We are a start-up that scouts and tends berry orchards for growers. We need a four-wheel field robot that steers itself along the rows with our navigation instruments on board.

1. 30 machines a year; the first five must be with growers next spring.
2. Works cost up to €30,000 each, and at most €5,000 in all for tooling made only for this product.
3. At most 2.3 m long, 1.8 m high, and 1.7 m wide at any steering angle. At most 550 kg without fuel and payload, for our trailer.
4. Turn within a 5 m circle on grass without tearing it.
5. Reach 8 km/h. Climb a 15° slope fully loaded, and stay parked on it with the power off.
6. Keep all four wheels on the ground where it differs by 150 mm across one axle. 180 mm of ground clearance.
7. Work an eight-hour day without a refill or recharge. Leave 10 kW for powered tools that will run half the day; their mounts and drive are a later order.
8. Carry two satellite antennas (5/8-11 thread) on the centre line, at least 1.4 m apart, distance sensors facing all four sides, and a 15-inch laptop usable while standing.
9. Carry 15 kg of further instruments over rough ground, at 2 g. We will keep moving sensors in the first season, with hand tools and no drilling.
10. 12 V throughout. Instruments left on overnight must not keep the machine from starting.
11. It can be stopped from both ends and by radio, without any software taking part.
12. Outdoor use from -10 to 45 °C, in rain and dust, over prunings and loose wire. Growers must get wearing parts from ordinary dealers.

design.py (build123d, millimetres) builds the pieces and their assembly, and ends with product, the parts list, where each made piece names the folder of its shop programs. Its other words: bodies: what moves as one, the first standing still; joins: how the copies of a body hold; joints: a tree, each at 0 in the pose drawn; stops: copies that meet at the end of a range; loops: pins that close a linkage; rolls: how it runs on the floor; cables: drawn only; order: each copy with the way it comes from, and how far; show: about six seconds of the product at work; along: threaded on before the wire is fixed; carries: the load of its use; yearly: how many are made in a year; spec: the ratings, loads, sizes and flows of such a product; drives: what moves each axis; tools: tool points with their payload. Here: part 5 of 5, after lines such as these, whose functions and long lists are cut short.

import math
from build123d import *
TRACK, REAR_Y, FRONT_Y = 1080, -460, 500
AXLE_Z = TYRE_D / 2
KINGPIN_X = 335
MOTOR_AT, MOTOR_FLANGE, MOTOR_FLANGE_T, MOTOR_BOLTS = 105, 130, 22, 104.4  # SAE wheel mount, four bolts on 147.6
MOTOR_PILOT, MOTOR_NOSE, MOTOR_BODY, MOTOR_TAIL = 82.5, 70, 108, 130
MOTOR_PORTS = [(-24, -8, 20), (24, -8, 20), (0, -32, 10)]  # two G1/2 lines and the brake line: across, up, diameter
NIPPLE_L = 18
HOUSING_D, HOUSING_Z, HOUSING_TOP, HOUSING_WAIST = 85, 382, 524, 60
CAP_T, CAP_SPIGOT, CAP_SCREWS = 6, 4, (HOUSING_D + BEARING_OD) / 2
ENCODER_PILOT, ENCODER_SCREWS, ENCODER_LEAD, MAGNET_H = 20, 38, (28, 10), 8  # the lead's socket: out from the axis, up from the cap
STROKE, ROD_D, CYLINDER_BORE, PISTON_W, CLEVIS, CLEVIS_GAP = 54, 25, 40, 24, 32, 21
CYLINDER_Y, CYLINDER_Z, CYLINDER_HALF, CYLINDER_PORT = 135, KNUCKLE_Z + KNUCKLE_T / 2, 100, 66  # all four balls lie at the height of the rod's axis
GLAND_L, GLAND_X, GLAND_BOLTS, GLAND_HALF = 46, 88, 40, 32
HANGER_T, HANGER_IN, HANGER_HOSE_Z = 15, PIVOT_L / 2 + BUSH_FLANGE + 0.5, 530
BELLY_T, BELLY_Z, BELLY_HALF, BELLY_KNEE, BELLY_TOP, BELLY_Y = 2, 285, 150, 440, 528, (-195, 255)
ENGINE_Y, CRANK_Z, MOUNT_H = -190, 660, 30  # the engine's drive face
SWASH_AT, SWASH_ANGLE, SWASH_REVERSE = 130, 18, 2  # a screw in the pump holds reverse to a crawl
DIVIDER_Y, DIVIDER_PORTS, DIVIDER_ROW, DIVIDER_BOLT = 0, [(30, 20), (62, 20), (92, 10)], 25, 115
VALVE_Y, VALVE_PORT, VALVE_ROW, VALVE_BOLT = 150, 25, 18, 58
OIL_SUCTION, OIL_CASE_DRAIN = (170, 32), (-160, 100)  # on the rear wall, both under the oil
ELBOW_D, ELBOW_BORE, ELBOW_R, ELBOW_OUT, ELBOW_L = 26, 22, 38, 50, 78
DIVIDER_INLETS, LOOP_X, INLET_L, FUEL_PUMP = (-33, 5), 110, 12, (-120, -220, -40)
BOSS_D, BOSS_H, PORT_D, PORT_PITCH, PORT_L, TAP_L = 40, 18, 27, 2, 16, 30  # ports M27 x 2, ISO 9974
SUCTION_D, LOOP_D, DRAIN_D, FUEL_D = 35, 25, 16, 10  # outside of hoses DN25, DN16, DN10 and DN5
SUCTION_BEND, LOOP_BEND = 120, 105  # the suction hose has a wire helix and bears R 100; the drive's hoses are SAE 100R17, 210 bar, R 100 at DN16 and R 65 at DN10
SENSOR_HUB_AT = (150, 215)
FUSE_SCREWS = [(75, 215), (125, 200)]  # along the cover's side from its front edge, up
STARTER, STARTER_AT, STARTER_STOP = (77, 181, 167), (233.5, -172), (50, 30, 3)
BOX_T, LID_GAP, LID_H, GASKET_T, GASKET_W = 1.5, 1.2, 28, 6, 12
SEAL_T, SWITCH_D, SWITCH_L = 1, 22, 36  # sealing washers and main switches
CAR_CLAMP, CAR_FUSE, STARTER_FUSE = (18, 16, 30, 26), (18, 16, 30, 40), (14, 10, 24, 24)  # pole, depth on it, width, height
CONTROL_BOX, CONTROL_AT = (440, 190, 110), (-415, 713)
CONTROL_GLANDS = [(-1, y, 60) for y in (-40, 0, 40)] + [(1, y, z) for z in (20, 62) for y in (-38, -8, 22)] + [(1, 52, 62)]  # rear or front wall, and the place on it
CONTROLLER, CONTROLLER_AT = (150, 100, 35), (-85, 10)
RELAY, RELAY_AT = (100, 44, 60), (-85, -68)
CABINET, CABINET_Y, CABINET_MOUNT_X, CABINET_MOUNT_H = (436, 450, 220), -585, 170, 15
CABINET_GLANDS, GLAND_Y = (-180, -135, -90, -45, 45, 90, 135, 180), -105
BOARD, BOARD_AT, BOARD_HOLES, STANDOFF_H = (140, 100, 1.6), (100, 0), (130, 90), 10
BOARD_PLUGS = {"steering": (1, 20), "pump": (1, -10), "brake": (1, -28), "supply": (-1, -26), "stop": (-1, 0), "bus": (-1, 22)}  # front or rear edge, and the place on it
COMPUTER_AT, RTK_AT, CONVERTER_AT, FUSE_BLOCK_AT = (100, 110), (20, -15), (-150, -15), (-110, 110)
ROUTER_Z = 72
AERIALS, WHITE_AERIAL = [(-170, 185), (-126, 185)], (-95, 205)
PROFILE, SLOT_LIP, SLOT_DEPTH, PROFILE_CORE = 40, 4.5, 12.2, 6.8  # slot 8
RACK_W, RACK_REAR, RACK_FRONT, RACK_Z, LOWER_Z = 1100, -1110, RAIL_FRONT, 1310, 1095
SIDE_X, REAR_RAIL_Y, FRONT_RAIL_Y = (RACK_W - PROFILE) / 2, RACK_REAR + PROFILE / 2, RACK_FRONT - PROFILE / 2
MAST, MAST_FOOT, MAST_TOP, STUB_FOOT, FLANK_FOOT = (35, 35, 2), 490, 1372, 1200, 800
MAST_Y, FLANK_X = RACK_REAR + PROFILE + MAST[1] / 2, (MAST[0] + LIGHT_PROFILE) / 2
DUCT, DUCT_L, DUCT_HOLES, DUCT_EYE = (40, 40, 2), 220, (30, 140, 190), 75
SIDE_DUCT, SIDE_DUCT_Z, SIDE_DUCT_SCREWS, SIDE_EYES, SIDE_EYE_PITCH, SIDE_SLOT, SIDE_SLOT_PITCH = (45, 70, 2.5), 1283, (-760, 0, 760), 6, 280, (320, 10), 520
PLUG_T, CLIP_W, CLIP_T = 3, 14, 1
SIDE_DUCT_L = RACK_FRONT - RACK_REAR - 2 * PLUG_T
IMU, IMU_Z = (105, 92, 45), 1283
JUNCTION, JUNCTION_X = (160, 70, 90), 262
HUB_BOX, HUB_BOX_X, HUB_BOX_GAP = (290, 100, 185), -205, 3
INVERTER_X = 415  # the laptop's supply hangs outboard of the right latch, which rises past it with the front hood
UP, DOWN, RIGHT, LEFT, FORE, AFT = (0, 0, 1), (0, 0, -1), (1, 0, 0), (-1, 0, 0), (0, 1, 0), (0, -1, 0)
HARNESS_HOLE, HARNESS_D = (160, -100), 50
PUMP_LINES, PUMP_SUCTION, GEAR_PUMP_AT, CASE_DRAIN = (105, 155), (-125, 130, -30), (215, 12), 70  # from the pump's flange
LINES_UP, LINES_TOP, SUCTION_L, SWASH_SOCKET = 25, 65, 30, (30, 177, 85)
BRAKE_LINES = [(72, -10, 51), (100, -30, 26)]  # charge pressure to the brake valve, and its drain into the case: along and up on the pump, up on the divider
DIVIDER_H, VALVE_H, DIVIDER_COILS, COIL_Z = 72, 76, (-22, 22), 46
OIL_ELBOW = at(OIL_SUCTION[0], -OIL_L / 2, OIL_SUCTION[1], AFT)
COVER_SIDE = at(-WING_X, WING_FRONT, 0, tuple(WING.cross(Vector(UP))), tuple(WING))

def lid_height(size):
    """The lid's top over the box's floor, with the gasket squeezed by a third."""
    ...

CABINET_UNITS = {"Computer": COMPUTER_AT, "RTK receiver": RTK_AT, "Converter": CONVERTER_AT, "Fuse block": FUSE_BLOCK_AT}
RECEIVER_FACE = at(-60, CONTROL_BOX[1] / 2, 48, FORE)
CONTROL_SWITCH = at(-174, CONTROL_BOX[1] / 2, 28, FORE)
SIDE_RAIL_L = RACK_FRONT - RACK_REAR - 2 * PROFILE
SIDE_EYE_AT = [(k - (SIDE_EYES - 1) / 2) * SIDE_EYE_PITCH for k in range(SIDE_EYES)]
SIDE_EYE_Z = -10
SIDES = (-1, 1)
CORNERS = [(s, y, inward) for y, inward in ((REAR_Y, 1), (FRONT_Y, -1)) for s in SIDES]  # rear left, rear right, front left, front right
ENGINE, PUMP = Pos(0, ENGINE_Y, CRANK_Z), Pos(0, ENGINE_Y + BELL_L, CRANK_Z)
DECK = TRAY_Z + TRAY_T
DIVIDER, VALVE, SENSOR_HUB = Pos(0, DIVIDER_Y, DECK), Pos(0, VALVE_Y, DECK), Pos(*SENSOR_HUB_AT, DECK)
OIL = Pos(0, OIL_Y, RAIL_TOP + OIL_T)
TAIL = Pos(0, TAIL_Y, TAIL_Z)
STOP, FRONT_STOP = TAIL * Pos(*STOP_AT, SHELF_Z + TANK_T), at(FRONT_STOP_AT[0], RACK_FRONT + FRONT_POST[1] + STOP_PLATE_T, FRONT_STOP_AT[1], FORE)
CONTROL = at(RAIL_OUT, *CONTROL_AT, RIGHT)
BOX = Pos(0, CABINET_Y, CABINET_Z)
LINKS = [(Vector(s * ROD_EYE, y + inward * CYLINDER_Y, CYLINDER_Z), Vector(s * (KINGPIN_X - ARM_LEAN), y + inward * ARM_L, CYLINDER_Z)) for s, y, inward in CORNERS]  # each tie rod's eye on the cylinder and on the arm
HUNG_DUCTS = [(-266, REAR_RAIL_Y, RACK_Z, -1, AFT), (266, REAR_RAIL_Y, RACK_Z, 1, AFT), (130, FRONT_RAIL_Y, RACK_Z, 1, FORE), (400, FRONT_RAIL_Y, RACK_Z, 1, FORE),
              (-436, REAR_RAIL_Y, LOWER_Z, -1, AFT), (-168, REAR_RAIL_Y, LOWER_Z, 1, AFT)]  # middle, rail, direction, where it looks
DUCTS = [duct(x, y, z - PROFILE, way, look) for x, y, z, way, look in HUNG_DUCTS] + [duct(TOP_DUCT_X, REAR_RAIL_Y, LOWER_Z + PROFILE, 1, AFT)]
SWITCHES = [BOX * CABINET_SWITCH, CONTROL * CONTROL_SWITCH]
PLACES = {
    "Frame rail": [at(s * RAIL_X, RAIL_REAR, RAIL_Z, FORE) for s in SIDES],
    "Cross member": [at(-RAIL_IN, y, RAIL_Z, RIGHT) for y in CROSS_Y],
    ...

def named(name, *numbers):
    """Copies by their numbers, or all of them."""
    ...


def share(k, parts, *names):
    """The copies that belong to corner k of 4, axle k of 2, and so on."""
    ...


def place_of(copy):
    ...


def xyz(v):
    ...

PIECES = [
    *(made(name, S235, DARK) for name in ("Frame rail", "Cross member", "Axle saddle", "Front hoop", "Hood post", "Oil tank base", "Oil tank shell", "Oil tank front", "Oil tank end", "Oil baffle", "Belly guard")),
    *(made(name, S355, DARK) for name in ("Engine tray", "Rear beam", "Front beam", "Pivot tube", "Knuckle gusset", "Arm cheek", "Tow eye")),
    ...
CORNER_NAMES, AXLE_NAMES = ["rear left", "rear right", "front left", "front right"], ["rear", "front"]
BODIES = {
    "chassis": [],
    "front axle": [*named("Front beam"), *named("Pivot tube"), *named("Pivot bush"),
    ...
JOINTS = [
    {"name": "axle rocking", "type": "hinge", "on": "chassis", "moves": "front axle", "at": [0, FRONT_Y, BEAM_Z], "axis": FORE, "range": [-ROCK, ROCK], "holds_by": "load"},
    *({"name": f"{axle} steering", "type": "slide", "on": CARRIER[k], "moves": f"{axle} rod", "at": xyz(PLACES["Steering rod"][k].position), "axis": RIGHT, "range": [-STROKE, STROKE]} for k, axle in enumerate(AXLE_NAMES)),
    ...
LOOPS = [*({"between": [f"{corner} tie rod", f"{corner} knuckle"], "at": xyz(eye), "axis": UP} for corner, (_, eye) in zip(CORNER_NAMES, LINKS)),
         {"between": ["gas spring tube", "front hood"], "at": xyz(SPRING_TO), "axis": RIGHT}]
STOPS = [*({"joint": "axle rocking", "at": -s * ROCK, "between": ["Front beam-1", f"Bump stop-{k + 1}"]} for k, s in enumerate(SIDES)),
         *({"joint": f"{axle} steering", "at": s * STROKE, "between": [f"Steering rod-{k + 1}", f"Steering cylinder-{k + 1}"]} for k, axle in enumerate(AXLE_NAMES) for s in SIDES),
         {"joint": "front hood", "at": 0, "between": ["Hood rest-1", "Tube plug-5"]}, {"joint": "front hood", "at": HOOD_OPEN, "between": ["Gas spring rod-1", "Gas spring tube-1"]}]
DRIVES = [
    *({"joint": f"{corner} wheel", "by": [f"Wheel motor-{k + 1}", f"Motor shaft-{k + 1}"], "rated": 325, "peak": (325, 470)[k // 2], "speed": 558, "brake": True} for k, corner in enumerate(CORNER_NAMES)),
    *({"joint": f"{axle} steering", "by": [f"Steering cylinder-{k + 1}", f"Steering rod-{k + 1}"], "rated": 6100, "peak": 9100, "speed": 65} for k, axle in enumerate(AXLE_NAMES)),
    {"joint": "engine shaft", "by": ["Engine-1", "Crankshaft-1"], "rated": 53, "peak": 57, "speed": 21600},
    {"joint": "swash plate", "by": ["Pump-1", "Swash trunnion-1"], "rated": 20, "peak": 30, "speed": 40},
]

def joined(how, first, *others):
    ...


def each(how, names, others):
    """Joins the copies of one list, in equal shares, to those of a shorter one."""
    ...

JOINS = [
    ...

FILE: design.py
    *joined("weld", "Tail bracket-1", "Bracket face-1", "Bracket web-1", "Battery tray-1", "Rear mast-1"), *joined("weld", "Rear mast-1", "Bracket web-1", "Antenna mount-1"), ["Front mast-1", "Antenna mount-2", "weld"],
    *(join for strap in named("Battery strap") for join in joined("tie", strap, "Battery lid-1", "Tail bracket-1")), ["Starter strap-1", "Starter battery-1", "tie"],  # drawn tight by cam buckles
    *joined("clamp", "Battery lid-1", "Pole clamp-1", "Pole fuse-1"), ["Starter pole fuse-1", "Starter battery-1", "clamp"],
    *each("weld", named("Stand post"), named("Stand foot")), *each("weld", named("Stand post"), named("Stand rail")), *(join for bar in named("Deck bar") for join in joined("weld", bar, named("Stand rail"))),
    *joined("weld", "Hood frame-1", named("Hood tab")), *joined("press", "Engine hood-1", named("Hood clinch nut")), *joined("weld", "Front hood-1", share(0, 1, "Hood handle", "Hood lug", "Hood rest", "Latch boss"), "Tapped lug-4"), ["Guard end-1", "Silencer guard-1", "weld"],
    *each("press", named("Lid clinch nut"), ["Cabinet-1", "Control box-1"]), *joined("press", "Control box-1", named("Standoff")),
    ["Cabinet gasket-1", "Cabinet lid-1", "glue"], ["Control gasket-1", "Control lid-1", "glue"],
    *each("press", named("Rail plug"), named("Frame rail")), *each("press", named("Tube plug"), named("Stand rail") * 2 + named("Hood post")), *each("press", named("Post plug"), named("Front post")),
    *each("press", named("Duct plug"), named("Sensor duct")), *each("press", named("Side duct plug"), named("Side duct")),
    *each("glue", named("Range sensor"), named("Sensor duct")), *(join for name in ("Sensor strip", "Side duct") for join in each("glue", named("Mounting pad"), named(name))),
    *each("glue", named("Duct sleeve"), named("Sensor duct")), *each("glue", named("Side duct sleeve"), named("Side duct")),
    ["Rail cap-1", "Lower rail-1", "press"], *each("clamp", named("Cable ring"), named("Side rail")), *each("tie", named("White cable tie"), named("Cross rail")), ["Black cable tie-1", "Lower rail-1", "tie"],
    *joined("glue", "Laptop tray-1", named("Laptop pad")), *joined("glue", "Laptop-1", named("Laptop pad")),  # the two halves of each pad pull apart
]


# ---- Order of assembly. Each weldment is coated before its bushes, bearings, plugs and screws go in.
# Clinch nuts and standoffs are pressed in before the coat; the steps leave the coating out
def put(what, way=None, travel=100, **more):
    return [{"put": [what] if isinstance(what, str) else what, **({"from": xyz(way), "travel": travel} if way else {}), **more}]


def axial(what, travel=100, sense=1):
    """Steps that bring each copy in along its own z axis, as a screw goes."""
    ways = {}
    for copy in what:
        ways.setdefault(tuple(xyz(Plane(place_of(copy)).z_dir * sense)), []).append(copy)
    return [step for way, some in ways.items() for step in put(some, way, travel)]


def singly(what, way=None, travel=100):
    return [step for copy in what for step in put(copy, way, travel)]


def group(name, *steps):
    return [{"group": name, "steps": [step for some in steps for step in some]}]


def slot_nuts(rail):
    """The slot nuts that lie in that rail, slid in from its end."""
    inside = [copy for name in ("Slot nut M5", "Slot nut M8") for copy in named(name) for p in [(place_of(rail).inverse() * place_of(copy)).position] if max(abs(p.X), abs(p.Y)) < PROFILE / 2 and 0 < p.Z < SIDE_RAIL_L]
    return put(inside, Plane(place_of(rail)).z_dir, SIDE_RAIL_L)


def duct_group(k):
    return group(f"duct {k + 1}", put(f"Sensor duct-{k + 1}"), put(f"Range sensor-{k + 1}", Plane(DUCTS[k]).z_dir * -1), axial(share(k, 7, "Duct sleeve", "Duct plug"), 50))


def corner_groups(k):
    s, _, _ = CORNERS[k]
    out, along, one = (s, 0, 0), (LINKS[k][1] - LINKS[k][0]).normalized(), lambda *names: share(k, 4, *names)
    return [
        *group(f"hub {k + 1}", put(one("Wheel hub")), axial(one("Wheel stud"), 50)),
        *group(f"knuckle {k + 1}", put(one("Knuckle plate")), axial(one("Arm cheek")[:1], 30, -1), axial(one("Arm cheek")[1:], 30), put(one("Motor plate"), DOWN), put(one("Knuckle gusset"), DOWN),
               put(one("Kingpin"), DOWN, 280), axial(one("Kingpin screw, thread lock"), 150),
               put(one("Wheel motor", "Motor shaft"), out, 200), axial(one("Motor screw, thread lock"), 160), axial(one("Hub key"), 30), put(f"@hub {k + 1}", out),
               put(one("Hub washer"), out), put(one("Castle nut"), out), axial(one("Split pin"), 45)),
        *group(f"rod end {k + 1}", put(one("Rod end", "Rod end ball")), put(one("Jam nut"), -along, 50)),
        *group(f"tie rod {k + 1}", put(one("Female rod end", "Female rod end ball")), put(f"@rod end {k + 1}", along, 50)),
    ]


def axle_steps(a):
    """Bearings, knuckles, cylinder and tie rods of one axle."""
    steps, here, screws = [], lambda *names: share(a, 2, *names), share(a, 2, "Encoder screw, thread lock")
    for k in (2 * a, 2 * a + 1):
        cups, cones = share(k, 4, "Bearing cup"), share(k, 4, "Bearing cone")
        steps += [*put([cups[0], cones[0]], DOWN), *put([cups[1], cones[1]], UP, 70), *put(share(k, 4, "Kingpin seal"), DOWN), *put(f"@knuckle {k + 1}", DOWN, 200), *singly(share(k, 4, "Kingpin washer", "Kingpin nut"), UP, 50)]
    return [*steps, *singly(here("Encoder magnet", "Encoder cap", "Steering encoder", "Kingpin cap"), UP, 30), *axial(screws, 30), *put(here("Steering cylinder", "Steering rod"), DOWN, 200),
            *axial(here("Cylinder screw, thread lock"), 40), *singly([f"@tie rod {2 * a + n}" for n in (1, 2)], (0, CORNERS[2 * a][2], 0), 60),
            *put(here("Head washer"), UP, 30), *axial(here("Clevis pin"), 55), *axial(here("Clevis washer"), 30), *axial(here("Clevis split pin"), 30)]


def box_steps(k, glands, units):
    return [*axial(share(k, 2, "Lid clinch nut"), 20), *axial(named("Cable gland", *glands), 40), *axial(named("Gland nut", *glands), 20),
            *axial(share(k, 2, "Main switch"), 50), *axial(share(k, 2, "Switch nut"), 40), *units]


def unit_screws(numbers):
    return axial(named("Sealing washer M5", *numbers), 15) + axial(named("Unit screw, nylon patch", *numbers), 15)


def hung(ducts):
    return [*singly([f"@duct {k}" for k in ducts], DOWN), *put([copy for k in ducts for copy in share(k - 1, 6, "Duct clip")], DOWN), *axial(named("Duct screw, thread lock", *(2 * k - n for k in ducts for n in (0, 1))), 70)]


def bolted(kind, numbers, travel=100):
    return axial(named(f"{kind} bolt", *numbers), travel) + axial(named(f"{kind} nut", *numbers), 14)


ORDER = [
    *(step for k in range(4) for step in corner_groups(k)),
    *group("front axle", put("Front beam-1"), put("Pivot tube-1", FORE, 130), put("Kingpin housing-3", LEFT), put("Kingpin housing-4", RIGHT), put(named("Cylinder bracket", 3, 4), AFT), axial(named("Pivot bush"), 40), axle_steps(1)),
    *group("engine", put(["Engine-1", "Engine shroud-1", "Silencer-1", "Crankshaft-1"]), put("Coupling-1", FORE), put("Bell housing-1", FORE, 120), axial(named("Bell screw, thread lock")),
           put(["Pump-1", "Pump shaft-1", "Swash trunnion-1"], FORE), axial(named("Pump bolt, thread lock"), 28), put(named("Engine mount"), DOWN)),
    *group("oil tank", put("Oil tank base-1"), put("Oil tank shell-1", UP), put("Oil baffle-1", FORE, 220), put("Oil tank end-1", LEFT), put("Oil tank end-2", RIGHT), put("Oil tank front-1", FORE), axial([*named("Tank boss")[:4], "Suction elbow-1"]),
           axial(["Oil breather-1", "Drain inlet-1", "Return filter-1", "Drain plug-1"], 240)),
    *group("fuel tank", put("Tank floor-1"), put("Tank wall-1", UP), put(named("Tank side"), UP), put("Tank shell-1", AFT, 320), put("Skid pan-1", DOWN), axial(["Filler neck-1", *named("Tank boss", 5, 6), *named("Weld stud")]),
           put("Tail bar-1", LEFT), put("Tail bar-2", RIGHT), put([*named("Starter stop"), *named("Tank rib")], UP, 40),
           put("Cover tab-1", LEFT), put("Stop shelf-1", RIGHT), axial(["Filler cap-1", "Fuel tap-1", "Drain plug-2"]), put(["Emergency stop station-1", "Emergency stop button-1"], UP), axial(named("Stop screw", 1, 2), 30)),
    *group("tail bracket", put("Tail bracket-1"), put("Rear mast-1", UP, 150), put("Bracket web-1", FORE, 120), put("Bracket face-1", AFT, 250), put("Battery tray-1", UP), put("Antenna mount-1", UP), axial([*named("Mast sleeve", 2, 3), *named("Camera sleeve")])),
    *group("side cover", put("Side cover-1"), axial(["Fuse box-1"], 60, -1), axial(named("Cover screw, thread lock", 3, 4), 30)),
    *group("engine hood", put("Engine hood-1"), axial(named("Hood clinch nut"), 20)),
    *group("hood frame", put("Hood frame-1"), put(named("Hood tab"), FORE)),
    *group("front hood", put("Front hood-1"), axial(share(0, 1, "Hood handle", "Latch boss")), put(named("Hood lug"), UP), put(named("Hood rest"), DOWN), axial(["Tapped lug-4"]),
           put(["Gas spring tube-1", "Gas spring rod-1"], RIGHT, 50), axial(["Shoulder screw, thread lock-4"])),
    *group("guard", put("Silencer guard-1"), put("Guard end-1", AFT)),
    *group("control box", put("Control box-1"), axial(named("Standoff"), 30, -1), box_steps(1, range(9, 19), axial(["Vehicle controller-1", "Radio receiver-1", "Safety relay-1"], 120) + unit_screws(range(11, 17))),
           axial(["Valve board-1"], 120), axial(named("Board screw"), 120)),
    *group("control lid", put("Control lid-1"), put("Control gasket-1", LEFT)),
    *group("stand", put(named("Stand foot")), put(named("Stand post"), UP), axial(named("Panel sleeve")), put(named("Stand rail"), UP), put(named("Deck bar"), UP), axial(named("Tube plug", 1, 2, 3, 4), 30),
           put(named("Cabinet mount"), UP), axial(named("Cabinet nut", 1, 2, 3, 4), 30)),
    *group("cabinet", put("Cabinet-1"), box_steps(0, range(1, 9), put([f"{name}-1" for name in CABINET_UNITS], UP, 240) + put(["Router-1", "Router display-1"], AFT) + unit_screws(range(1, 11)))),
    *group("cabinet lid", put("Cabinet lid-1"), put("Cabinet gasket-1", DOWN), axial([*named("Whip aerial"), "Long aerial-1"]), axial(named("Aerial nut"), 40)),
    *(step for k in range(7) for step in duct_group(k)),
    *(step for k in range(2) for step in group(f"sensor strip {k + 1}", put(f"Sensor strip-{k + 1}"), axial(share(k, 2, "Mounting pad"), 20))),
    *(step for k in range(2) for step in group(f"side duct {k + 1}", put(f"Side duct-{k + 1}"), put(f"@sensor strip {k + 1}", FORE, SIDE_DUCT_L), axial(share(k, 2, "Side duct sleeve", "Side duct plug"), 50))),
    *(step for k, rail in enumerate([*named("Side rail"), *named("Cross rail")]) for step in group(f"rail {k + 1}", put(rail), slot_nuts(rail), put(share(k, 2, "Cable ring"), FORE, SIDE_RAIL_L) if k < 2 else [])),
    *group("front mast", put("Front mast-1"), put("Antenna mount-2", UP), axial(["Mast sleeve-1"])),
    *(step for k in range(2) for step in group(f"front post {k + 1}", put(f"Front post-{k + 1}"), axial(share(k, 2, "Post sleeve", "Post plug"), 40),
                                                 [] if k else put("Stop plate-1", FORE) + put(["Emergency stop station-2", "Emergency stop button-2"], FORE) + axial(named("Stop screw", 3, 4), 30))),
    *group("rack", put("@rail 1"), put("@rail 2", RIGHT), put("@rail 3", AFT), put("@rail 4", FORE), axial(named("Corner screw, thread lock")), hung((1, 2, 3, 4)),
           put("@side duct 1", LEFT), put("@side duct 2", RIGHT), put("IMU-1", AFT), axial(named("Long screw"), 70), put("Front sensor box-1", DOWN), axial(named("Ear screw", 1, 2), 200),
           put("@front mast", FORE), axial(["Mast screw, thread lock-1"]), put(named("Tray arm"), UP), put("Laptop tray-1", UP), put("Laptop supply-1", DOWN), axial(named("Tray screw")), axial(named("Tray nut"), 30)),
    *group("lower rail", put("Lower rail-1"), slot_nuts("Lower rail-1"), axial(["Rail cap-1"]), hung((5, 6)), put("@duct 7", UP), axial(named("Duct screw, thread lock", 13, 14)), put("Junction box-1", DOWN), axial(named("Ear screw", 3, 4), 120),
           put("Corner sensor-1", LEFT), axial(named("Corner sensor screw"))),

    *put(named("Frame rail")), *put(named("Cross member"), UP), *put("Engine tray-1", DOWN), *put(named("Pivot hanger"), DOWN), *put(named("End plate"), AFT), *put("Axle saddle-1", LEFT), *put("Axle saddle-2", RIGHT),
    *put("Rear beam-1", DOWN), *put("Kingpin housing-1", LEFT), *put("Kingpin housing-2", RIGHT), *put(named("Cylinder bracket", 1, 2), DOWN), *put(["Front hoop-1", *named("Hood post"), "Tapped lug-3"], UP),
    *put(named("Tapped lug", 1, 2), FORE), *put(named("Tow eye"), DOWN), *axial(named("Belly clinch nut"), 20),
    *axial([*named("Rail sleeve"), *named("Frame sleeve")], 70), *axial([*named("Rail plug"), *named("Tube plug", 5, 6)], 30), *put("Harness grommet-1", UP, 30), *put(named("Bump stop"), DOWN), *axial(named("Bump stop bolt, thread lock")),
    *put(["Flow divider-1", "Steering valve-1", "Sensor hub-1"], UP, 150), *axial([*named("Valve screw, thread lock"), *named("Sensor hub screw, thread lock")], 40), *put("Oil cooler-1", FORE), *axial(named("Cooler screw, thread lock")),
    *put("@engine", UP, 520), *axial(named("Engine mount nut"), 30),
    *put("@oil tank", UP, 340), *bolted("Frame", range(9, 13)),
    *put("@stand", UP, 520), *(step for k, s in enumerate(SIDES) for step in put(named("Frame bolt")[4 * k:4 * k + 4], path=[[0, 0, 85], [300 * s, 0, 0]])), *axial(named("Frame nut")[:8], 14),
    *put("@control box", RIGHT, 150), *axial(named("Sealing washer M6"), 130), *axial(named("Panel bolt", 3, 4, 5, 6), 130), *put(named("Panel nut", 3, 4), path=[[-40, 0, 0], [0, -200, 0]]), *put(named("Panel nut", 5, 6), path=[[-14, 0, 0], [0, 48, 0], [300, 0, 0]]),
    *axle_steps(0), *put("@front axle", DOWN, 250), *axial(["Pivot pin-1"], 180), *axial([*named("Pivot screw, thread lock"), "Grease nipple-1"], 40),
    *put("@engine hood", path=[[0, 470, 0], [0, 0, 400]]), *put("@hood frame", AFT, 300), *put("@guard", path=[[0, -60, 0], [-250, 0, 0]]), *axial(named("Hood bolt, thread lock")), *axial(named("Panel bolt", 1, 2)),
    *put("Panel nut-1", path=[[40, 0, 0], [0, -200, 0]]), *put("Panel nut-2", path=[[14, 0, 0], [0, 48, 0], [-300, 0, 0]]), *put("@control lid", RIGHT), *axial(share(1, 2, "Lid screw, thread lock"), 14),
    *singly(["@front post 1", "@front post 2"], FORE), *bolted("Frame", range(13, 17)), *put("@front hood", UP, 320), *axial(named("Shoulder screw, thread lock", 1, 2, 3), 30), *axial(share(0, 1, "Latch body", "Latch plunger"), 40),
    *put("Belly guard-1", DOWN, 260), *axial(named("Belly bolt, thread lock"), 30),
    *put("@fuel tank", AFT, 250), *axial(named("Tail washer"), 20), *axial(named("Tail screw, thread lock"), 45), *put("@side cover", LEFT, 150), *axial(named("Cover screw, thread lock", 1, 2), 30),
    *put("Starter battery-1", RIGHT, 150), *put("Starter strap-1", in_place="tied"), *put("Starter pole fuse-1", path=[[0, 0, 20], [120, 0, 0]]), *put("@tail bracket", AFT), *axial(named("Bracket washer"), 30), *axial(named("Bracket nut"), 30),
    *put("@rack", path=[[0, -60, 0], [0, 0, 400]]), *put("@lower rail", AFT), *axial([*named("Mast screw, thread lock", 2, 3), *named("Post screw, thread lock")], 60), *put(named("Mast flank"), FORE, 60), *axial(named("Flank screw, thread lock"), 50),
    *put("Rear camera-1", AFT), *axial(named("Camera screw, thread lock"), 60), *put(share(0, 1, "White cable tie", "Black cable tie"), in_place="tied"),
    *put(["Battery-1", "Battery lid-1"], path=[[0, 0, 25], [0, -200, 0]]), *put(named("Battery strap"), in_place="tied"), *put(["Pole clamp-1", "Pole fuse-1"], UP, 40),
    *put("@cabinet", UP, 300), *axial(named("Cabinet nut", 5, 6, 7, 8), 240), *put("@cabinet lid", UP), *axial(share(0, 2, "Lid screw, thread lock"), 30),
    *(step for k in (1, 2) for step in put([f"Antenna base-{k}", f"Antenna dome-{k}"], UP)), *put(named("Laptop pad"), UP), *put(["Laptop-1", "Laptop screen-1"], UP),
    *(step for k, (s, *_) in enumerate(CORNERS) for step in put(share(k, 4, "Rim", "Tyre"), (s, 0, 0), 300) + axial(share(k, 4, "Wheel nut"), 150)),
]


# ---- Hoses and cables. Where two leads share a gland it has a two-hole seal. Hose ferrules, plugs and the ties at every 200 mm are not drawn
def lead(d, finish, *corners, to=None, bend=None):
    """A hose or cable on the chassis, through corners of radius bend, or four diameters. It may end in a free span to (body, point, direction)."""
    points, through = [Vector(p) for p in corners], []
    ways = [(b - a).normalized() for a, b in zip(points, points[1:])]
    backs = [0, *((bend or 4 * d) * math.tan(math.radians(a.get_angle(b)) / 2) for a, b in zip(ways, ways[1:])), 0]
    room = [min(1, ((b - a).length - 1) / (u + v or 1)) for a, b, u, v in zip(points, points[1:], backs, backs[1:])]
    backs = [back * min(room[max(k - 1, 0):k + 1]) for k, back in enumerate(backs)]
    for a, b, u, v, way in zip(points, points[1:], backs, backs[1:], ways):
        through += [["chassis", xyz(a + way * u), xyz(way)], ["chassis", xyz(b - way * v), xyz(way)]]
    return {"d": d, "finish": finish, "through": through + ([[to[0], xyz(to[1]), xyz(to[2])]] if to else [])}


def within(place, *points):
    return [(place * Pos(*p)).position for p in points]


def motor_port(k, across, up):
    s, y, _ = CORNERS[k]
    return f"{CORNER_NAMES[k]} knuckle", (s * (KINGPIN_X + MOTOR_AT - MOTOR_TAIL - NIPPLE_L), y + across, AXLE_Z + up), (s, 0, 0)


def to_plug(name, reach):
    """The last two corners of a lead to the valve board, in the control box."""
    s, y = BOARD_PLUGS[name]
    return within(CONTROL, *((BOARD_AT[0] + s * (BOARD[0] / 2 + out), y, STANDOFF_H + BOARD[2] + 4) for out in (reach, 0)))


def control_gland(k, inside, outside):
    s, y, z = CONTROL_GLANDS[k]
    return within(CONTROL, (s * (CONTROL_BOX[0] / 2 - inside), y, z), (s * (CONTROL_BOX[0] / 2 + outside), y, z))


def from_controller(k, x, outside):
    """Up from a socket on the controller, and out through a gland."""
    _, y, z = CONTROL_GLANDS[k]
    return [*within(CONTROL, (x, y, BOX_T + CONTROLLER[2]), (x, y, z + 2)), control_gland(k, 0, outside)[1]]


def from_cabinet(k, socket, over, low, aside=0):
    """Up from a socket in the cabinet, across at the height over, and down through a gland to the height low."""
    x = CABINET_GLANDS[k] + aside
    return [*within(BOX, socket, (*socket[:2], over), (x, GLAND_Y, over)), (x, CABINET_Y + GLAND_Y, low)]


def into_duct(k, drop):
    """Up through a duct's spare hole, from that far under it, to its sensor."""
    spare, up = (DUCT_HOLES[1] if k < len(HUNG_DUCTS) else DUCT_HOLES[2]), Plane(DUCTS[k]).y_dir.Z
    round_screw = [] if k < len(HUNG_DUCTS) else [(10, 0, DUCT_HOLES[1])]
    return within(DUCTS[k], (0, -up * (DUCT[1] / 2 + drop), spare), (0, 0, spare), *round_screw, (10, 0, DUCT_EYE + 16))


def into_side_duct(s, drop, aside=0):
    x, y = s * (RACK_W + SIDE_DUCT[0]) / 2 + aside, RACK_REAR + PLUG_T + 35
    return [(x, y, SIDE_DUCT_Z - SIDE_DUCT[1] / 2 - drop), (x, y, SIDE_DUCT_Z + SIDE_EYE_Z), (x + 12 * s, (RACK_REAR + RACK_FRONT) / 2 + SIDE_EYE_AT[0] - 25, SIDE_DUCT_Z + SIDE_EYE_Z)]


def from_junction(k, drop):
    x, z = JUNCTION_X - 55 + 13 * k, LOWER_Z - PROFILE / 2 - JUNCTION[2]
    return [(x, REAR_RAIL_Y + 15, z), (x, REAR_RAIL_Y + 15, z - drop)]


HOSE, SLEEVE, RED_LEAD, WHITE_LEAD = "black rubber", "black fabric", "#b81c20 plastic", "white plastic"
NIPPLE_Z, HUB_Z = DECK - NIPPLE_L, DECK + 13
HOSE_BED, ARCH_Z, ENCODER_Z, COIL_TOP = BELLY_Z + 20, 885, HOUSING_TOP + CAP_T + ENCODER_LEAD[1], DECK + COIL_Z + 16
RELAY_TOP, RELAY_END = BOX_T + RELAY[2], RELAY_AT[0] + RELAY[0] / 2
STARTER_POLES = within(TAIL * Pos(*STARTER_AT), *((STARTER[0] / 4, s * (STARTER[1] / 2 - 13), STARTER[2] - 2) for s in (1, -1)))
STARTER_POLES[0] += (-4, 0, STARTER_FUSE[3] - STARTER_FUSE[1])
CAR_POLES = [within(PLACES[name][0], (0, 0, size[3]))[0] for name, size in (("Pole clamp", CAR_CLAMP), ("Pole fuse", CAR_FUSE))]
FUSE_WAYS = [within(TAIL * COVER_SIDE, (FUSE_SCREWS[0][0] - 25, z, -18), (-30, z, -18)) for z in (165, 190, 215)]

SPARE_COIL = [(290 + 56 * math.sin(math.radians(60 * k)), -962 - 1.6 * k, 945 - 56 * math.cos(math.radians(60 * k))) for k in range(13)] + [(330, -1040, 875), (260, -1100, 875)]
SPARE_LOOP = [(-300, -1062, 1290), (-430, -1064, 1312), (-430, -1060, 1350), (-320, -1056, 1360), (-320, -1052, 1320)]
COMPUTER_TOP, RTK_TOP, CONVERTER_TOP, FUSE_TOP = (BOX_T + h for h in (58, 34, 32, 35))

HOSES = [
    # The closed loop: two arches from the pump to the flow divider, and two lines and the brake release line to each wheel motor; these lie in the belly guard, with slack beyond it for steering and rocking, and wear woven sleeves 1 mm thick
    *(lead(LOOP_D, HOSE, *within(PUMP, (-LOOP_X, y, LINES_TOP), (-LOOP_X, y, ARCH_Z - CRANK_Z)), *within(DIVIDER, (LOOP_X, inlet, ARCH_Z - DECK), (LOOP_X, inlet, DIVIDER_H + NIPPLE_L)), bend=LOOP_BEND)
      for y, inlet in zip(PUMP_LINES, DIVIDER_INLETS)),
    *(lead(d, SLEEVE, (s * x, -inward * DIVIDER_ROW, NIPPLE_Z), (s * x, -inward * DIVIDER_ROW, HOSE_BED), (s * x, BELLY_Y[k // 2] - 10 * inward, HOSE_BED), to=motor_port(k, inward * across, up), bend=4 * (d - 2))
      for k, (s, y, inward) in enumerate(CORNERS) for (x, d), (across, up, _) in zip(DIVIDER_PORTS, MOTOR_PORTS)),
    # Charge pressure to the brake valve, its drain back into the pump's case, and the case's drain to the tank
    *(lead(10, HOSE, *within(PUMP, (-80, y, z), (-200, y, z), (-200, y, DECK + low - CRANK_Z), (-DIVIDER_BOLT - 12 - INLET_L, y, DECK + low - CRANK_Z))) for y, z, low in BRAKE_LINES),
    lead(DRAIN_D, HOSE, *within(PUMP, (0, CASE_DRAIN, 80), (0, CASE_DRAIN, 160)), (-30, 110, 820), *within(PLACES["Drain inlet"][0], (0, 0, TAP_L + 85), (0, 0, TAP_L))),
    # Steering: tank, gear pump, valve, cylinders, cooler, filter
    lead(SUCTION_D, HOSE, *within(OIL * OIL_ELBOW, (-ELBOW_L, 0, ELBOW_OUT), (PUMP_SUCTION[0] - OIL_SUCTION[0], 0, ELBOW_OUT)), *within(PUMP * Pos(*PUMP_SUCTION), (0, SUCTION_L, 0)), bend=SUCTION_BEND),
    lead(14, HOSE, *within(PUMP, (-60, *GEAR_PUMP_AT), (-185, *GEAR_PUMP_AT)), (-185, 140, 519), (-165, 300, 519), (-40, 300, 519), (-40, 213, 519)),
    *(lead(12, HOSE, (s * VALVE_PORT, VALVE_Y - VALVE_ROW, NIPPLE_Z), (s * VALVE_PORT, VALVE_Y - VALVE_ROW, 425), (s * 125, 90, 425), (s * 125, -110, 400), (s * CYLINDER_PORT, -200, CYLINDER_Z), (s * CYLINDER_PORT, REAR_Y + CYLINDER_Y + GLAND_HALF + NIPPLE_L, CYLINDER_Z)) for s in SIDES),
    *(lead(12, HOSE, (s * VALVE_PORT, VALVE_Y + VALVE_ROW, NIPPLE_Z), (s * VALVE_PORT, VALVE_Y + VALVE_ROW, 460), to=("front axle", (s * CYLINDER_PORT, FRONT_Y - CYLINDER_Y - GLAND_HALF - NIPPLE_L, CYLINDER_Z), FORE)) for s in SIDES),
    lead(14, HOSE, (40, 213, 519), (40, 290, 519), (0, 370, HANGER_HOSE_Z), (0, 505, HANGER_HOSE_Z), (40, 500, 640), (140, 485, 785), (140, 556, 785)),
    lead(14, HOSE, (-140, 556, 785), (-140, 490, 785), *within(PLACES["Return filter"][0], (0, 150, 24), (0, 56, 24))),
    # Fuel
    lead(FUEL_D, HOSE, *within(PLACES["Fuel tap"][0], (0, 0, TAP_L)), (-120, -560, 408), (-195, -560, 520), (-195, -410, 545), (-195, -410, 620), (-150, -410, 620)),
]

# Supply rails
#   Vehicle, 12 V, 20 A: starter battery 22 Ah and alternator -> 25 mm2 starter leads; pole fuse (40 A) -> 6 mm2 -> fuse box (30 A) -> 4 mm2 -> main switch -> vehicle controller.
#   Valve rail, 12 V, 6 A of 10 A fused: vehicle controller -> the safety relay's first contact -> valve board J1 -> the board's own relay, whose coil runs through the second contact on J5.
#     With it off the swash plate springs to neutral, the steering valves shut and the spring brakes close. The third contact is in the ignition's hold.
#   Instruments, 12 V, 10 A: 120 Ah lithium iron phosphate battery, charged off the robot -> pole fuse (15 A) -> 4 mm2 -> main switch -> converter -> fuse block -> computer, RTK receiver and laptop supply. The computer's ports feed the router and the rack.
# Outputs and inputs
#   Wheel motors: pump servo, 2 coils of 1.2 A, valve board J3, 4 x 1 mm2. Differential lock, 1.2 A, off in a turn so that the divider is bypassed: sensor hub, 2 x 1 mm2.
#   Steering cylinders: valve bank, 4 coils of 1.2 A, valve board J2, 8 x 0.75 mm2.
#   Four wheel brakes: release valve, 1.2 A, valve board J4, 2 x 1 mm2.
#   Stop chain: both buttons, 4 x 0.5 mm2 each, and the radio receiver's stop contacts lie in series in each of the safety relay's two channels; no software takes part.
#   Engine (starter solenoid, ignition, throttle, speed) and cooler fan, 7 A: vehicle controller, 7 x 1 mm2 and 2 x 1.5 mm2.
#   Four wheel speed sensors, two steering encoders and the swash plate's encoder: sensor hub, 4 x 0.34 mm2 each; from there on CAN to the vehicle controller and the computer.
#   Range sensors, sensor strips, corner sensor and IMU: junction box and front sensor box, and from there to the computer, CAN with power.
#   Cameras, laptop and router: computer, Ethernet with power. GNSS antennas: RTK receiver, coax. Whip aerials: computer, coax.
WIRES = [
    # Starter battery: starter and engine earth, fuse box, control box
    lead(9, RED_LEAD, STARTER_POLES[0], STARTER_POLES[0] + (0, 0, 36), (240, -712, 593), (216, -712, 420), (205, -560, 420), (203, -545, 515), (203, -215, 515), (180, -215, 640), (160, -261, 640)),
    lead(9, HOSE, STARTER_POLES[1], STARTER_POLES[1] + (0, 0, 70), (215, -728, 613), (204, -728, 405), (190, -530, 405), (188, -520, 510), (195, -430, 535), (160, -390, 535)),
    *(lead(5, finish, pole + (7, 0, 0), pole + (7, 0, rise), (232, -690, z), (212, -646, z), (-212, -646, z), (-235, -690, z), *way[::-1])
      for finish, pole, rise, z, way in zip((RED_LEAD, HOSE), STARTER_POLES, (101, 130), (680, 690), FUSE_WAYS)),
    lead(8, HOSE, *within(CONTROL * CONTROL_SWITCH, (0, 0, -SWITCH_L), (0, 0, -SWITCH_L - 55)), *control_gland(0, 46, 75), (240, -700, 705), (205, -648, 705), (-205, -648, 705), (-245, -700, 705), *FUSE_WAYS[2][::-1]),
    # In the control box
    lead(6, HOSE, *within(CONTROL * CONTROL_SWITCH, (SWITCH_D / 2, 0, -13), (54, 0, -13), (54, 0, CONTROLLER_AT[1] + (CONTROLLER[1] - CONTROL_BOX[1]) / 2))),
    lead(6, HOSE, *within(CONTROL, (-105, -22, BOX_T + CONTROLLER[2]), (-105, -22, 90), (-105, RELAY_AT[1], 90), (-105, RELAY_AT[1], RELAY_TOP))),
    lead(6, HOSE, *within(CONTROL, (RELAY_END, RELAY_AT[1], 16), (3, RELAY_AT[1], 16)), *to_plug("supply", 27)),
    lead(3.5, HOSE, *within(CONTROL, (RELAY_END, RELAY_AT[1], 48), (8, RELAY_AT[1], 48), (8, BOARD_PLUGS["stop"][1], 48)), *to_plug("stop", 22)),
    lead(5, HOSE, *within(CONTROL, (CONTROLLER_AT[0] + CONTROLLER[0] / 2, BOARD_PLUGS["bus"][1], 16)), to_plug("bus", 0)[1]),
    lead(5, HOSE, *within(CONTROL * RECEIVER_FACE, (2.7, 0, -8), (2.7, 0, -20)), *within(CONTROL, (-57, 52, 66), (-57, 25, 66), (-57, 25, BOX_T + CONTROLLER[2]))),
    # Stop chain: radio receiver, tail button, front button
    lead(4, HOSE, *within(CONTROL * RECEIVER_FACE, (-2.7, 0, -8), (-2.7, 0, -28)), *within(CONTROL, (-85, 55, 88), (-85, RELAY_AT[1], 88), (-85, RELAY_AT[1], RELAY_TOP))),
    lead(6, HOSE, *within(STOP, (0, 52, 16), (0, 80, 16)), *control_gland(2, 30, 55)[::-1], *within(CONTROL, (-160, 30, 92), (-125, RELAY_AT[1], 92), (-125, RELAY_AT[1], RELAY_TOP))),
    lead(6, HOSE, *within(FRONT_STOP, (0, 52, 16), (0, 110, 16)), (-180, 626, 828), (195, 626, 828), (195, 626, 630), (195, 555, 630), (248, 530, 613), (248, 130, 613), (305, 80, 700), *control_gland(9, 190, 280)[::-1],
         *within(CONTROL, (-5, 40, 92), (-50, RELAY_AT[1], 92), (-50, RELAY_AT[1], RELAY_TOP))),
    # Valves, engine, fan and sensor hub
    lead(6, HOSE, *to_plug("brake", 14)[::-1], *control_gland(3, 14, 130), (160, DIVIDER_COILS[0], 675), (160, DIVIDER_COILS[0], COIL_TOP)),
    lead(5, HOSE, (160, DIVIDER_COILS[1], COIL_TOP), (160, DIVIDER_COILS[1], 590), (170, SENSOR_HUB_AT[1], 570), (170, SENSOR_HUB_AT[1], DECK + 26)),
    lead(5, HOSE, *within(PUMP * Pos(*SWASH_SOCKET), (0, 0, 0), (0, 40, 0)), (140, 150, 700), (140, 150, 580), (140, SENSOR_HUB_AT[1], 565), (140, SENSOR_HUB_AT[1], DECK + 26)),
    lead(7, HOSE, *to_plug("pump", 14)[::-1], *control_gland(4, 14, 150), (170, 35, 744), (75, 35, 744)),
    lead(8, HOSE, *to_plug("steering", 14)[::-1], *control_gland(5, 14, 200), (200, 70, 700), (195, 128, 542), (125, 128, 542)),
    lead(7, HOSE, *from_controller(6, -35, 170), (236, 150, 625), (236, 468, 625), (0, 468, 640), (0, 468, 700), (0, 516, 700)),
    lead(6, HOSE, *from_controller(7, -35, 200), (205, 40, 640), (205, 60, HUB_Z), (188, 130, HUB_Z), (188, 190, HUB_Z)),
    lead(8, HOSE, *from_controller(8, -35, 105), (270, -80, 745), (150, -80, 760), (20, -150, 810), (20, -260, 810)),
    # Wheel speed sensors and steering encoders
    *(lead(5, HOSE, (x, 190, HUB_Z), (x, HARNESS_HOLE[1], HUB_Z), (x, HARNESS_HOLE[1], 455), (s * 145, -160, 455), (s * 145, -160, 345), (s * 145, BELLY_Y[0] - 10, 345), to=motor_port(k, 0, 28)) for k, (s, x) in enumerate(zip(SIDES, (148, 160)))),
    *(lead(5, HOSE, (x, 240, HUB_Z), (x, 285, HUB_Z), (x, 275, 455), (s * 145, 220, 455), (s * 145, 220, 345), (s * 145, BELLY_Y[1] + 10, 345), to=motor_port(k + 2, 0, 28)) for k, (s, x) in enumerate(zip(SIDES, (130, 160)))),
    lead(5, HOSE, (172, 190, HUB_Z), (172, HARNESS_HOLE[1], HUB_Z), (172, HARNESS_HOLE[1], 470), (200, -240, 470), (285, -300, 470), (288, -350, ENCODER_Z), (KINGPIN_X, -390, ENCODER_Z), (KINGPIN_X, REAR_Y + ENCODER_LEAD[0], ENCODER_Z)),
    lead(5, HOSE, (180, 240, HUB_Z), (180, 300, HUB_Z), (205, 340, 495), (275, 368, 465), (283, 350, 500), to=("front axle", (KINGPIN_X, FRONT_Y - ENCODER_LEAD[0], ENCODER_Z), FORE)),
    # Cabinet: supply, and the bus to the control box
    *(lead(4.5, finish, *inside, (pole.X / 2, -1010, 900), pole + (0, 0, 35), pole) for finish, pole, inside in zip((HOSE, RED_LEAD), CAR_POLES, (
        from_cabinet(0, (-190, CONVERTER_AT[1], CONVERTER_TOP), 70, 980, -2.4),
        [*within(SWITCHES[0], (-5, 0, -SWITCH_L), (-5, 0, -SWITCH_L - 40)), *from_cabinet(0, (0, 0, 0), 110, 980, 2.4)[2:]]))),
    lead(4.5, RED_LEAD, *within(SWITCHES[0], (5, 0, -SWITCH_L), (5, 0, -SWITCH_L - 40)), *within(BOX, (-140, CONVERTER_AT[1], 110), (-140, CONVERTER_AT[1], CONVERTER_TOP))),
    *(lead(6, HOSE, *within(BOX, a, (*a[:2], over), (*b[:2], over), b)) for a, b, over in (
        ((-110, -15, CONVERTER_TOP), (-165, 110, FUSE_TOP), 70), ((-50, 125, FUSE_TOP), (30, 150, COMPUTER_TOP), 95), ((45, 0, RTK_TOP), (45, 70, COMPUTER_TOP), 95), ((-50, 95, FUSE_TOP), (-15, 0, RTK_TOP), 70))),
    lead(6, HOSE, *within(BOX, (30, 100, COMPUTER_TOP), (30, 100, 170), (0, -170, 170), (0, -170, ROUTER_Z), (0, 8 - CABINET[1] / 2, ROUTER_Z))),
    *(lead(3, HOSE, *within(BOX, (x, y, lid_height(CABINET) - 10), (x, y, 190 - 8 * k), (70 + 20 * k, 160, 190 - 8 * k), (70 + 20 * k, 160, COMPUTER_TOP))) for k, (x, y) in enumerate((*AERIALS, WHITE_AERIAL))),
    lead(7, WHITE_LEAD, *from_cabinet(7, (175, 70, COMPUTER_TOP), 100, 960), (330, -740, 860), (320, -740, 713), *from_controller(1, -135, 70)[::-1][1:]),
    # Rack: junction box, cameras, antennas and laptop
    lead(8, HOSE, *from_cabinet(2, (75, 70, COMPUTER_TOP), 120, 1020), (150, -700, 1020), (170, -950, 895), *SPARE_COIL, *from_junction(0, 105)[::-1]),
    lead(7, WHITE_LEAD, *from_cabinet(3, (30, 70, COMPUTER_TOP), 130, 960), (-70, -1000, 935), (-215, -1040, 885), (-215, -1060, 965), (-90, -1090, 965), (-34, -1090, 965)),
    lead(7, HOSE, *from_cabinet(1, (85, 100, COMPUTER_TOP), 140, 1000), (-180, -740, 1000), (-290, -740, 1000), (-503, -660, 1290), (-503, 470, 1290), (-400, 570, 1260), (-350, 570, 1260)),
    lead(5, HOSE, *from_cabinet(4, (20, -30, RTK_TOP), 70, 1000), (110, -880, 1000), (110, -880, 1230), (100, MAST_Y, 1340), (100, MAST_Y, MAST_TOP + 18), (60, MAST_Y, MAST_TOP + 18)),
    lead(5, HOSE, *from_cabinet(5, (55, -30, RTK_TOP), 80, 1005), (290, -670, 1005), (504, -640, 1300), (504, 570, 1300), (130, 565, 1300), (125, 570, 1370), (110, 637.5, 1390), (60, 637.5, 1390)),
    lead(4.5, HOSE, *from_cabinet(6, (-70, 110, FUSE_TOP), 150, 985, -2.4), (295, -650, 985), (498, -610, 1285), (498, -160, 1285), (INVERTER_X + 25, -100, 1280), (INVERTER_X + 25, -52, 1280)),
    lead(4.5, HOSE, *from_cabinet(6, (140, 70, COMPUTER_TOP), 110, 1020, 2.4), (180, -720, 1012), (280, -720, 1012), (504, -670, 1315), (504, -150, 1315), (460, -60, 1385), (460, -25, 1371), (460, 10, 1366)),
    lead(4, HOSE, (INVERTER_X - 35, -52, 1280), (INVERTER_X - 35, -110, 1280), (240, -110, 1300), (320, -75, 1390), (320, -25, 1371), (320, 10, 1366)),
    # Rack: range sensors and IMU
    lead(5, HOSE, *from_junction(1, 65), (200, -1122, 920), (55, -1122, 920), (55, -1122, 1170), (30, -1132, 1200), (30, -1132, IMU_Z - IMU[1] / 2)),
    *(lead(4, HOSE, *from_junction(k, drop), (150, -1020 + 6 * k, 985 - drop), (80, -1020 + 6 * k, 1010), (x + 40, -1020 + 6 * k, 1010), *into_duct(n, 25)) for k, n, drop, x in ((2, 5, 70, -138), (3, 4, 95, -466))),
    lead(4, WHITE_LEAD, *from_junction(4, 60), (255, -1020, 925), (230, -1020, 1130), (60, -1020, 1275), (-330, -1060, 1275), (-370, -1075, 1195), *into_duct(0, 55)),
    lead(4, WHITE_LEAD, *from_junction(5, 75), (268, -1010, 910), (245, -1010, 1135), (60, -1012, 1283), *SPARE_LOOP, (-480, -1048, 1283), (-520, -1072, 1190), *into_side_duct(-1, 58, 2.3)),
    lead(4, HOSE, *from_junction(6, 90), (281, -1020, 895), (281, -1030, 1150), *into_duct(1, 45)),
    lead(4, HOSE, *from_junction(7, 70), (345, -1030, 915), (400, -1050, 1130), (500, -1060, 1215), *into_side_duct(1, 33)),
    lead(4, HOSE, *from_junction(8, 50), (370, -1075, 935), (400, -1080, 1055), *into_duct(6, 55)),
    lead(4, WHITE_LEAD, (-RACK_W / 2 - 20, REAR_RAIL_Y + 10, LOWER_Z + 12), (-600, REAR_RAIL_Y + 10, LOWER_Z + 12), (-620, -1040, 1170), *into_side_duct(-1, 35, -2.3)),
    *(lead(4, HOSE, (HUB_BOX_X + HUB_BOX[0] / 2, FRONT_RAIL_Y, RACK_Z - 60 - drop), *into_duct(k, drop)) for k, drop in ((2, 20), (3, 30))),
]

product = {
    "name": "Four-wheel steered orchard field robot",
    "yearly": 30,
    "pieces": {name: entry for piece in PIECES for name, entry in piece.items()},
    "bodies": BODIES, "joins": JOINS, "joints": JOINTS, "loops": LOOPS, "stops": STOPS, "drives": DRIVES, "order": ORDER, "cables": HOSES + WIRES,
    "rolls": {"along": FORE, "wheels": [[f"{corner} wheel", f"Tyre-{k + 1}"] for k, corner in enumerate(CORNER_NAMES)]},
    "tools": [{"on": "Cross rail-2", "at": [0, FRONT_RAIL_Y, RACK_Z], "payload_kg": 15}],  # further instruments on the rack
    "carries": [{"on": named("Side rail"), "newtons": 300}],  # the instruments on rough ground, 2 g
    "show": [
        {"move": {"engine shaft": 720, "swash plate": SWASH_ANGLE, "roll": 900}, "seconds": 1.5},
        {"move": {"engine shaft": 1440, "front steering": STROKE, "rear steering": STROKE, "roll": 1500}, "seconds": 1.2},
        {"move": {"engine shaft": 2160, "front steering": -STROKE, "rear steering": -STROKE, "roll": 2100}, "seconds": 1.5},
        {"move": {"engine shaft": 2880, "front steering": 0, "rear steering": 0, "swash plate": -SWASH_REVERSE, "roll": 1750}, "seconds": 1.3},
        {"move": {"engine shaft": 3240, "swash plate": 0, "roll": 1650}, "seconds": 0.7},
    ],
    "spec": {"grams": 475000, "size": [1380, 2040, None], "volts": 12, "use": "vehicle, outdoor", "celsius": [-10, 45],
             # The ways through the two vented tanks; the pressure circuits are among the hoses
             "flows": [{"of": "petrol", "bar": 0.03, "in": xyz(within(PLACES["Filler neck"][0], (0, 0, 10))[0]), "out": xyz(within(PLACES["Fuel tap"][0], (0, 0, TAP_L - 3))[0]), "bore": 5},
                       {"of": "hydraulic oil", "bar": 0.03, "in": xyz(within(PLACES["Drain inlet"][0], (0, 0, TAP_L - 3))[0]), "out": xyz(within(OIL * OIL_ELBOW, (3 - ELBOW_L, 0, ELBOW_OUT))[0]), "bore": 10}]},
}
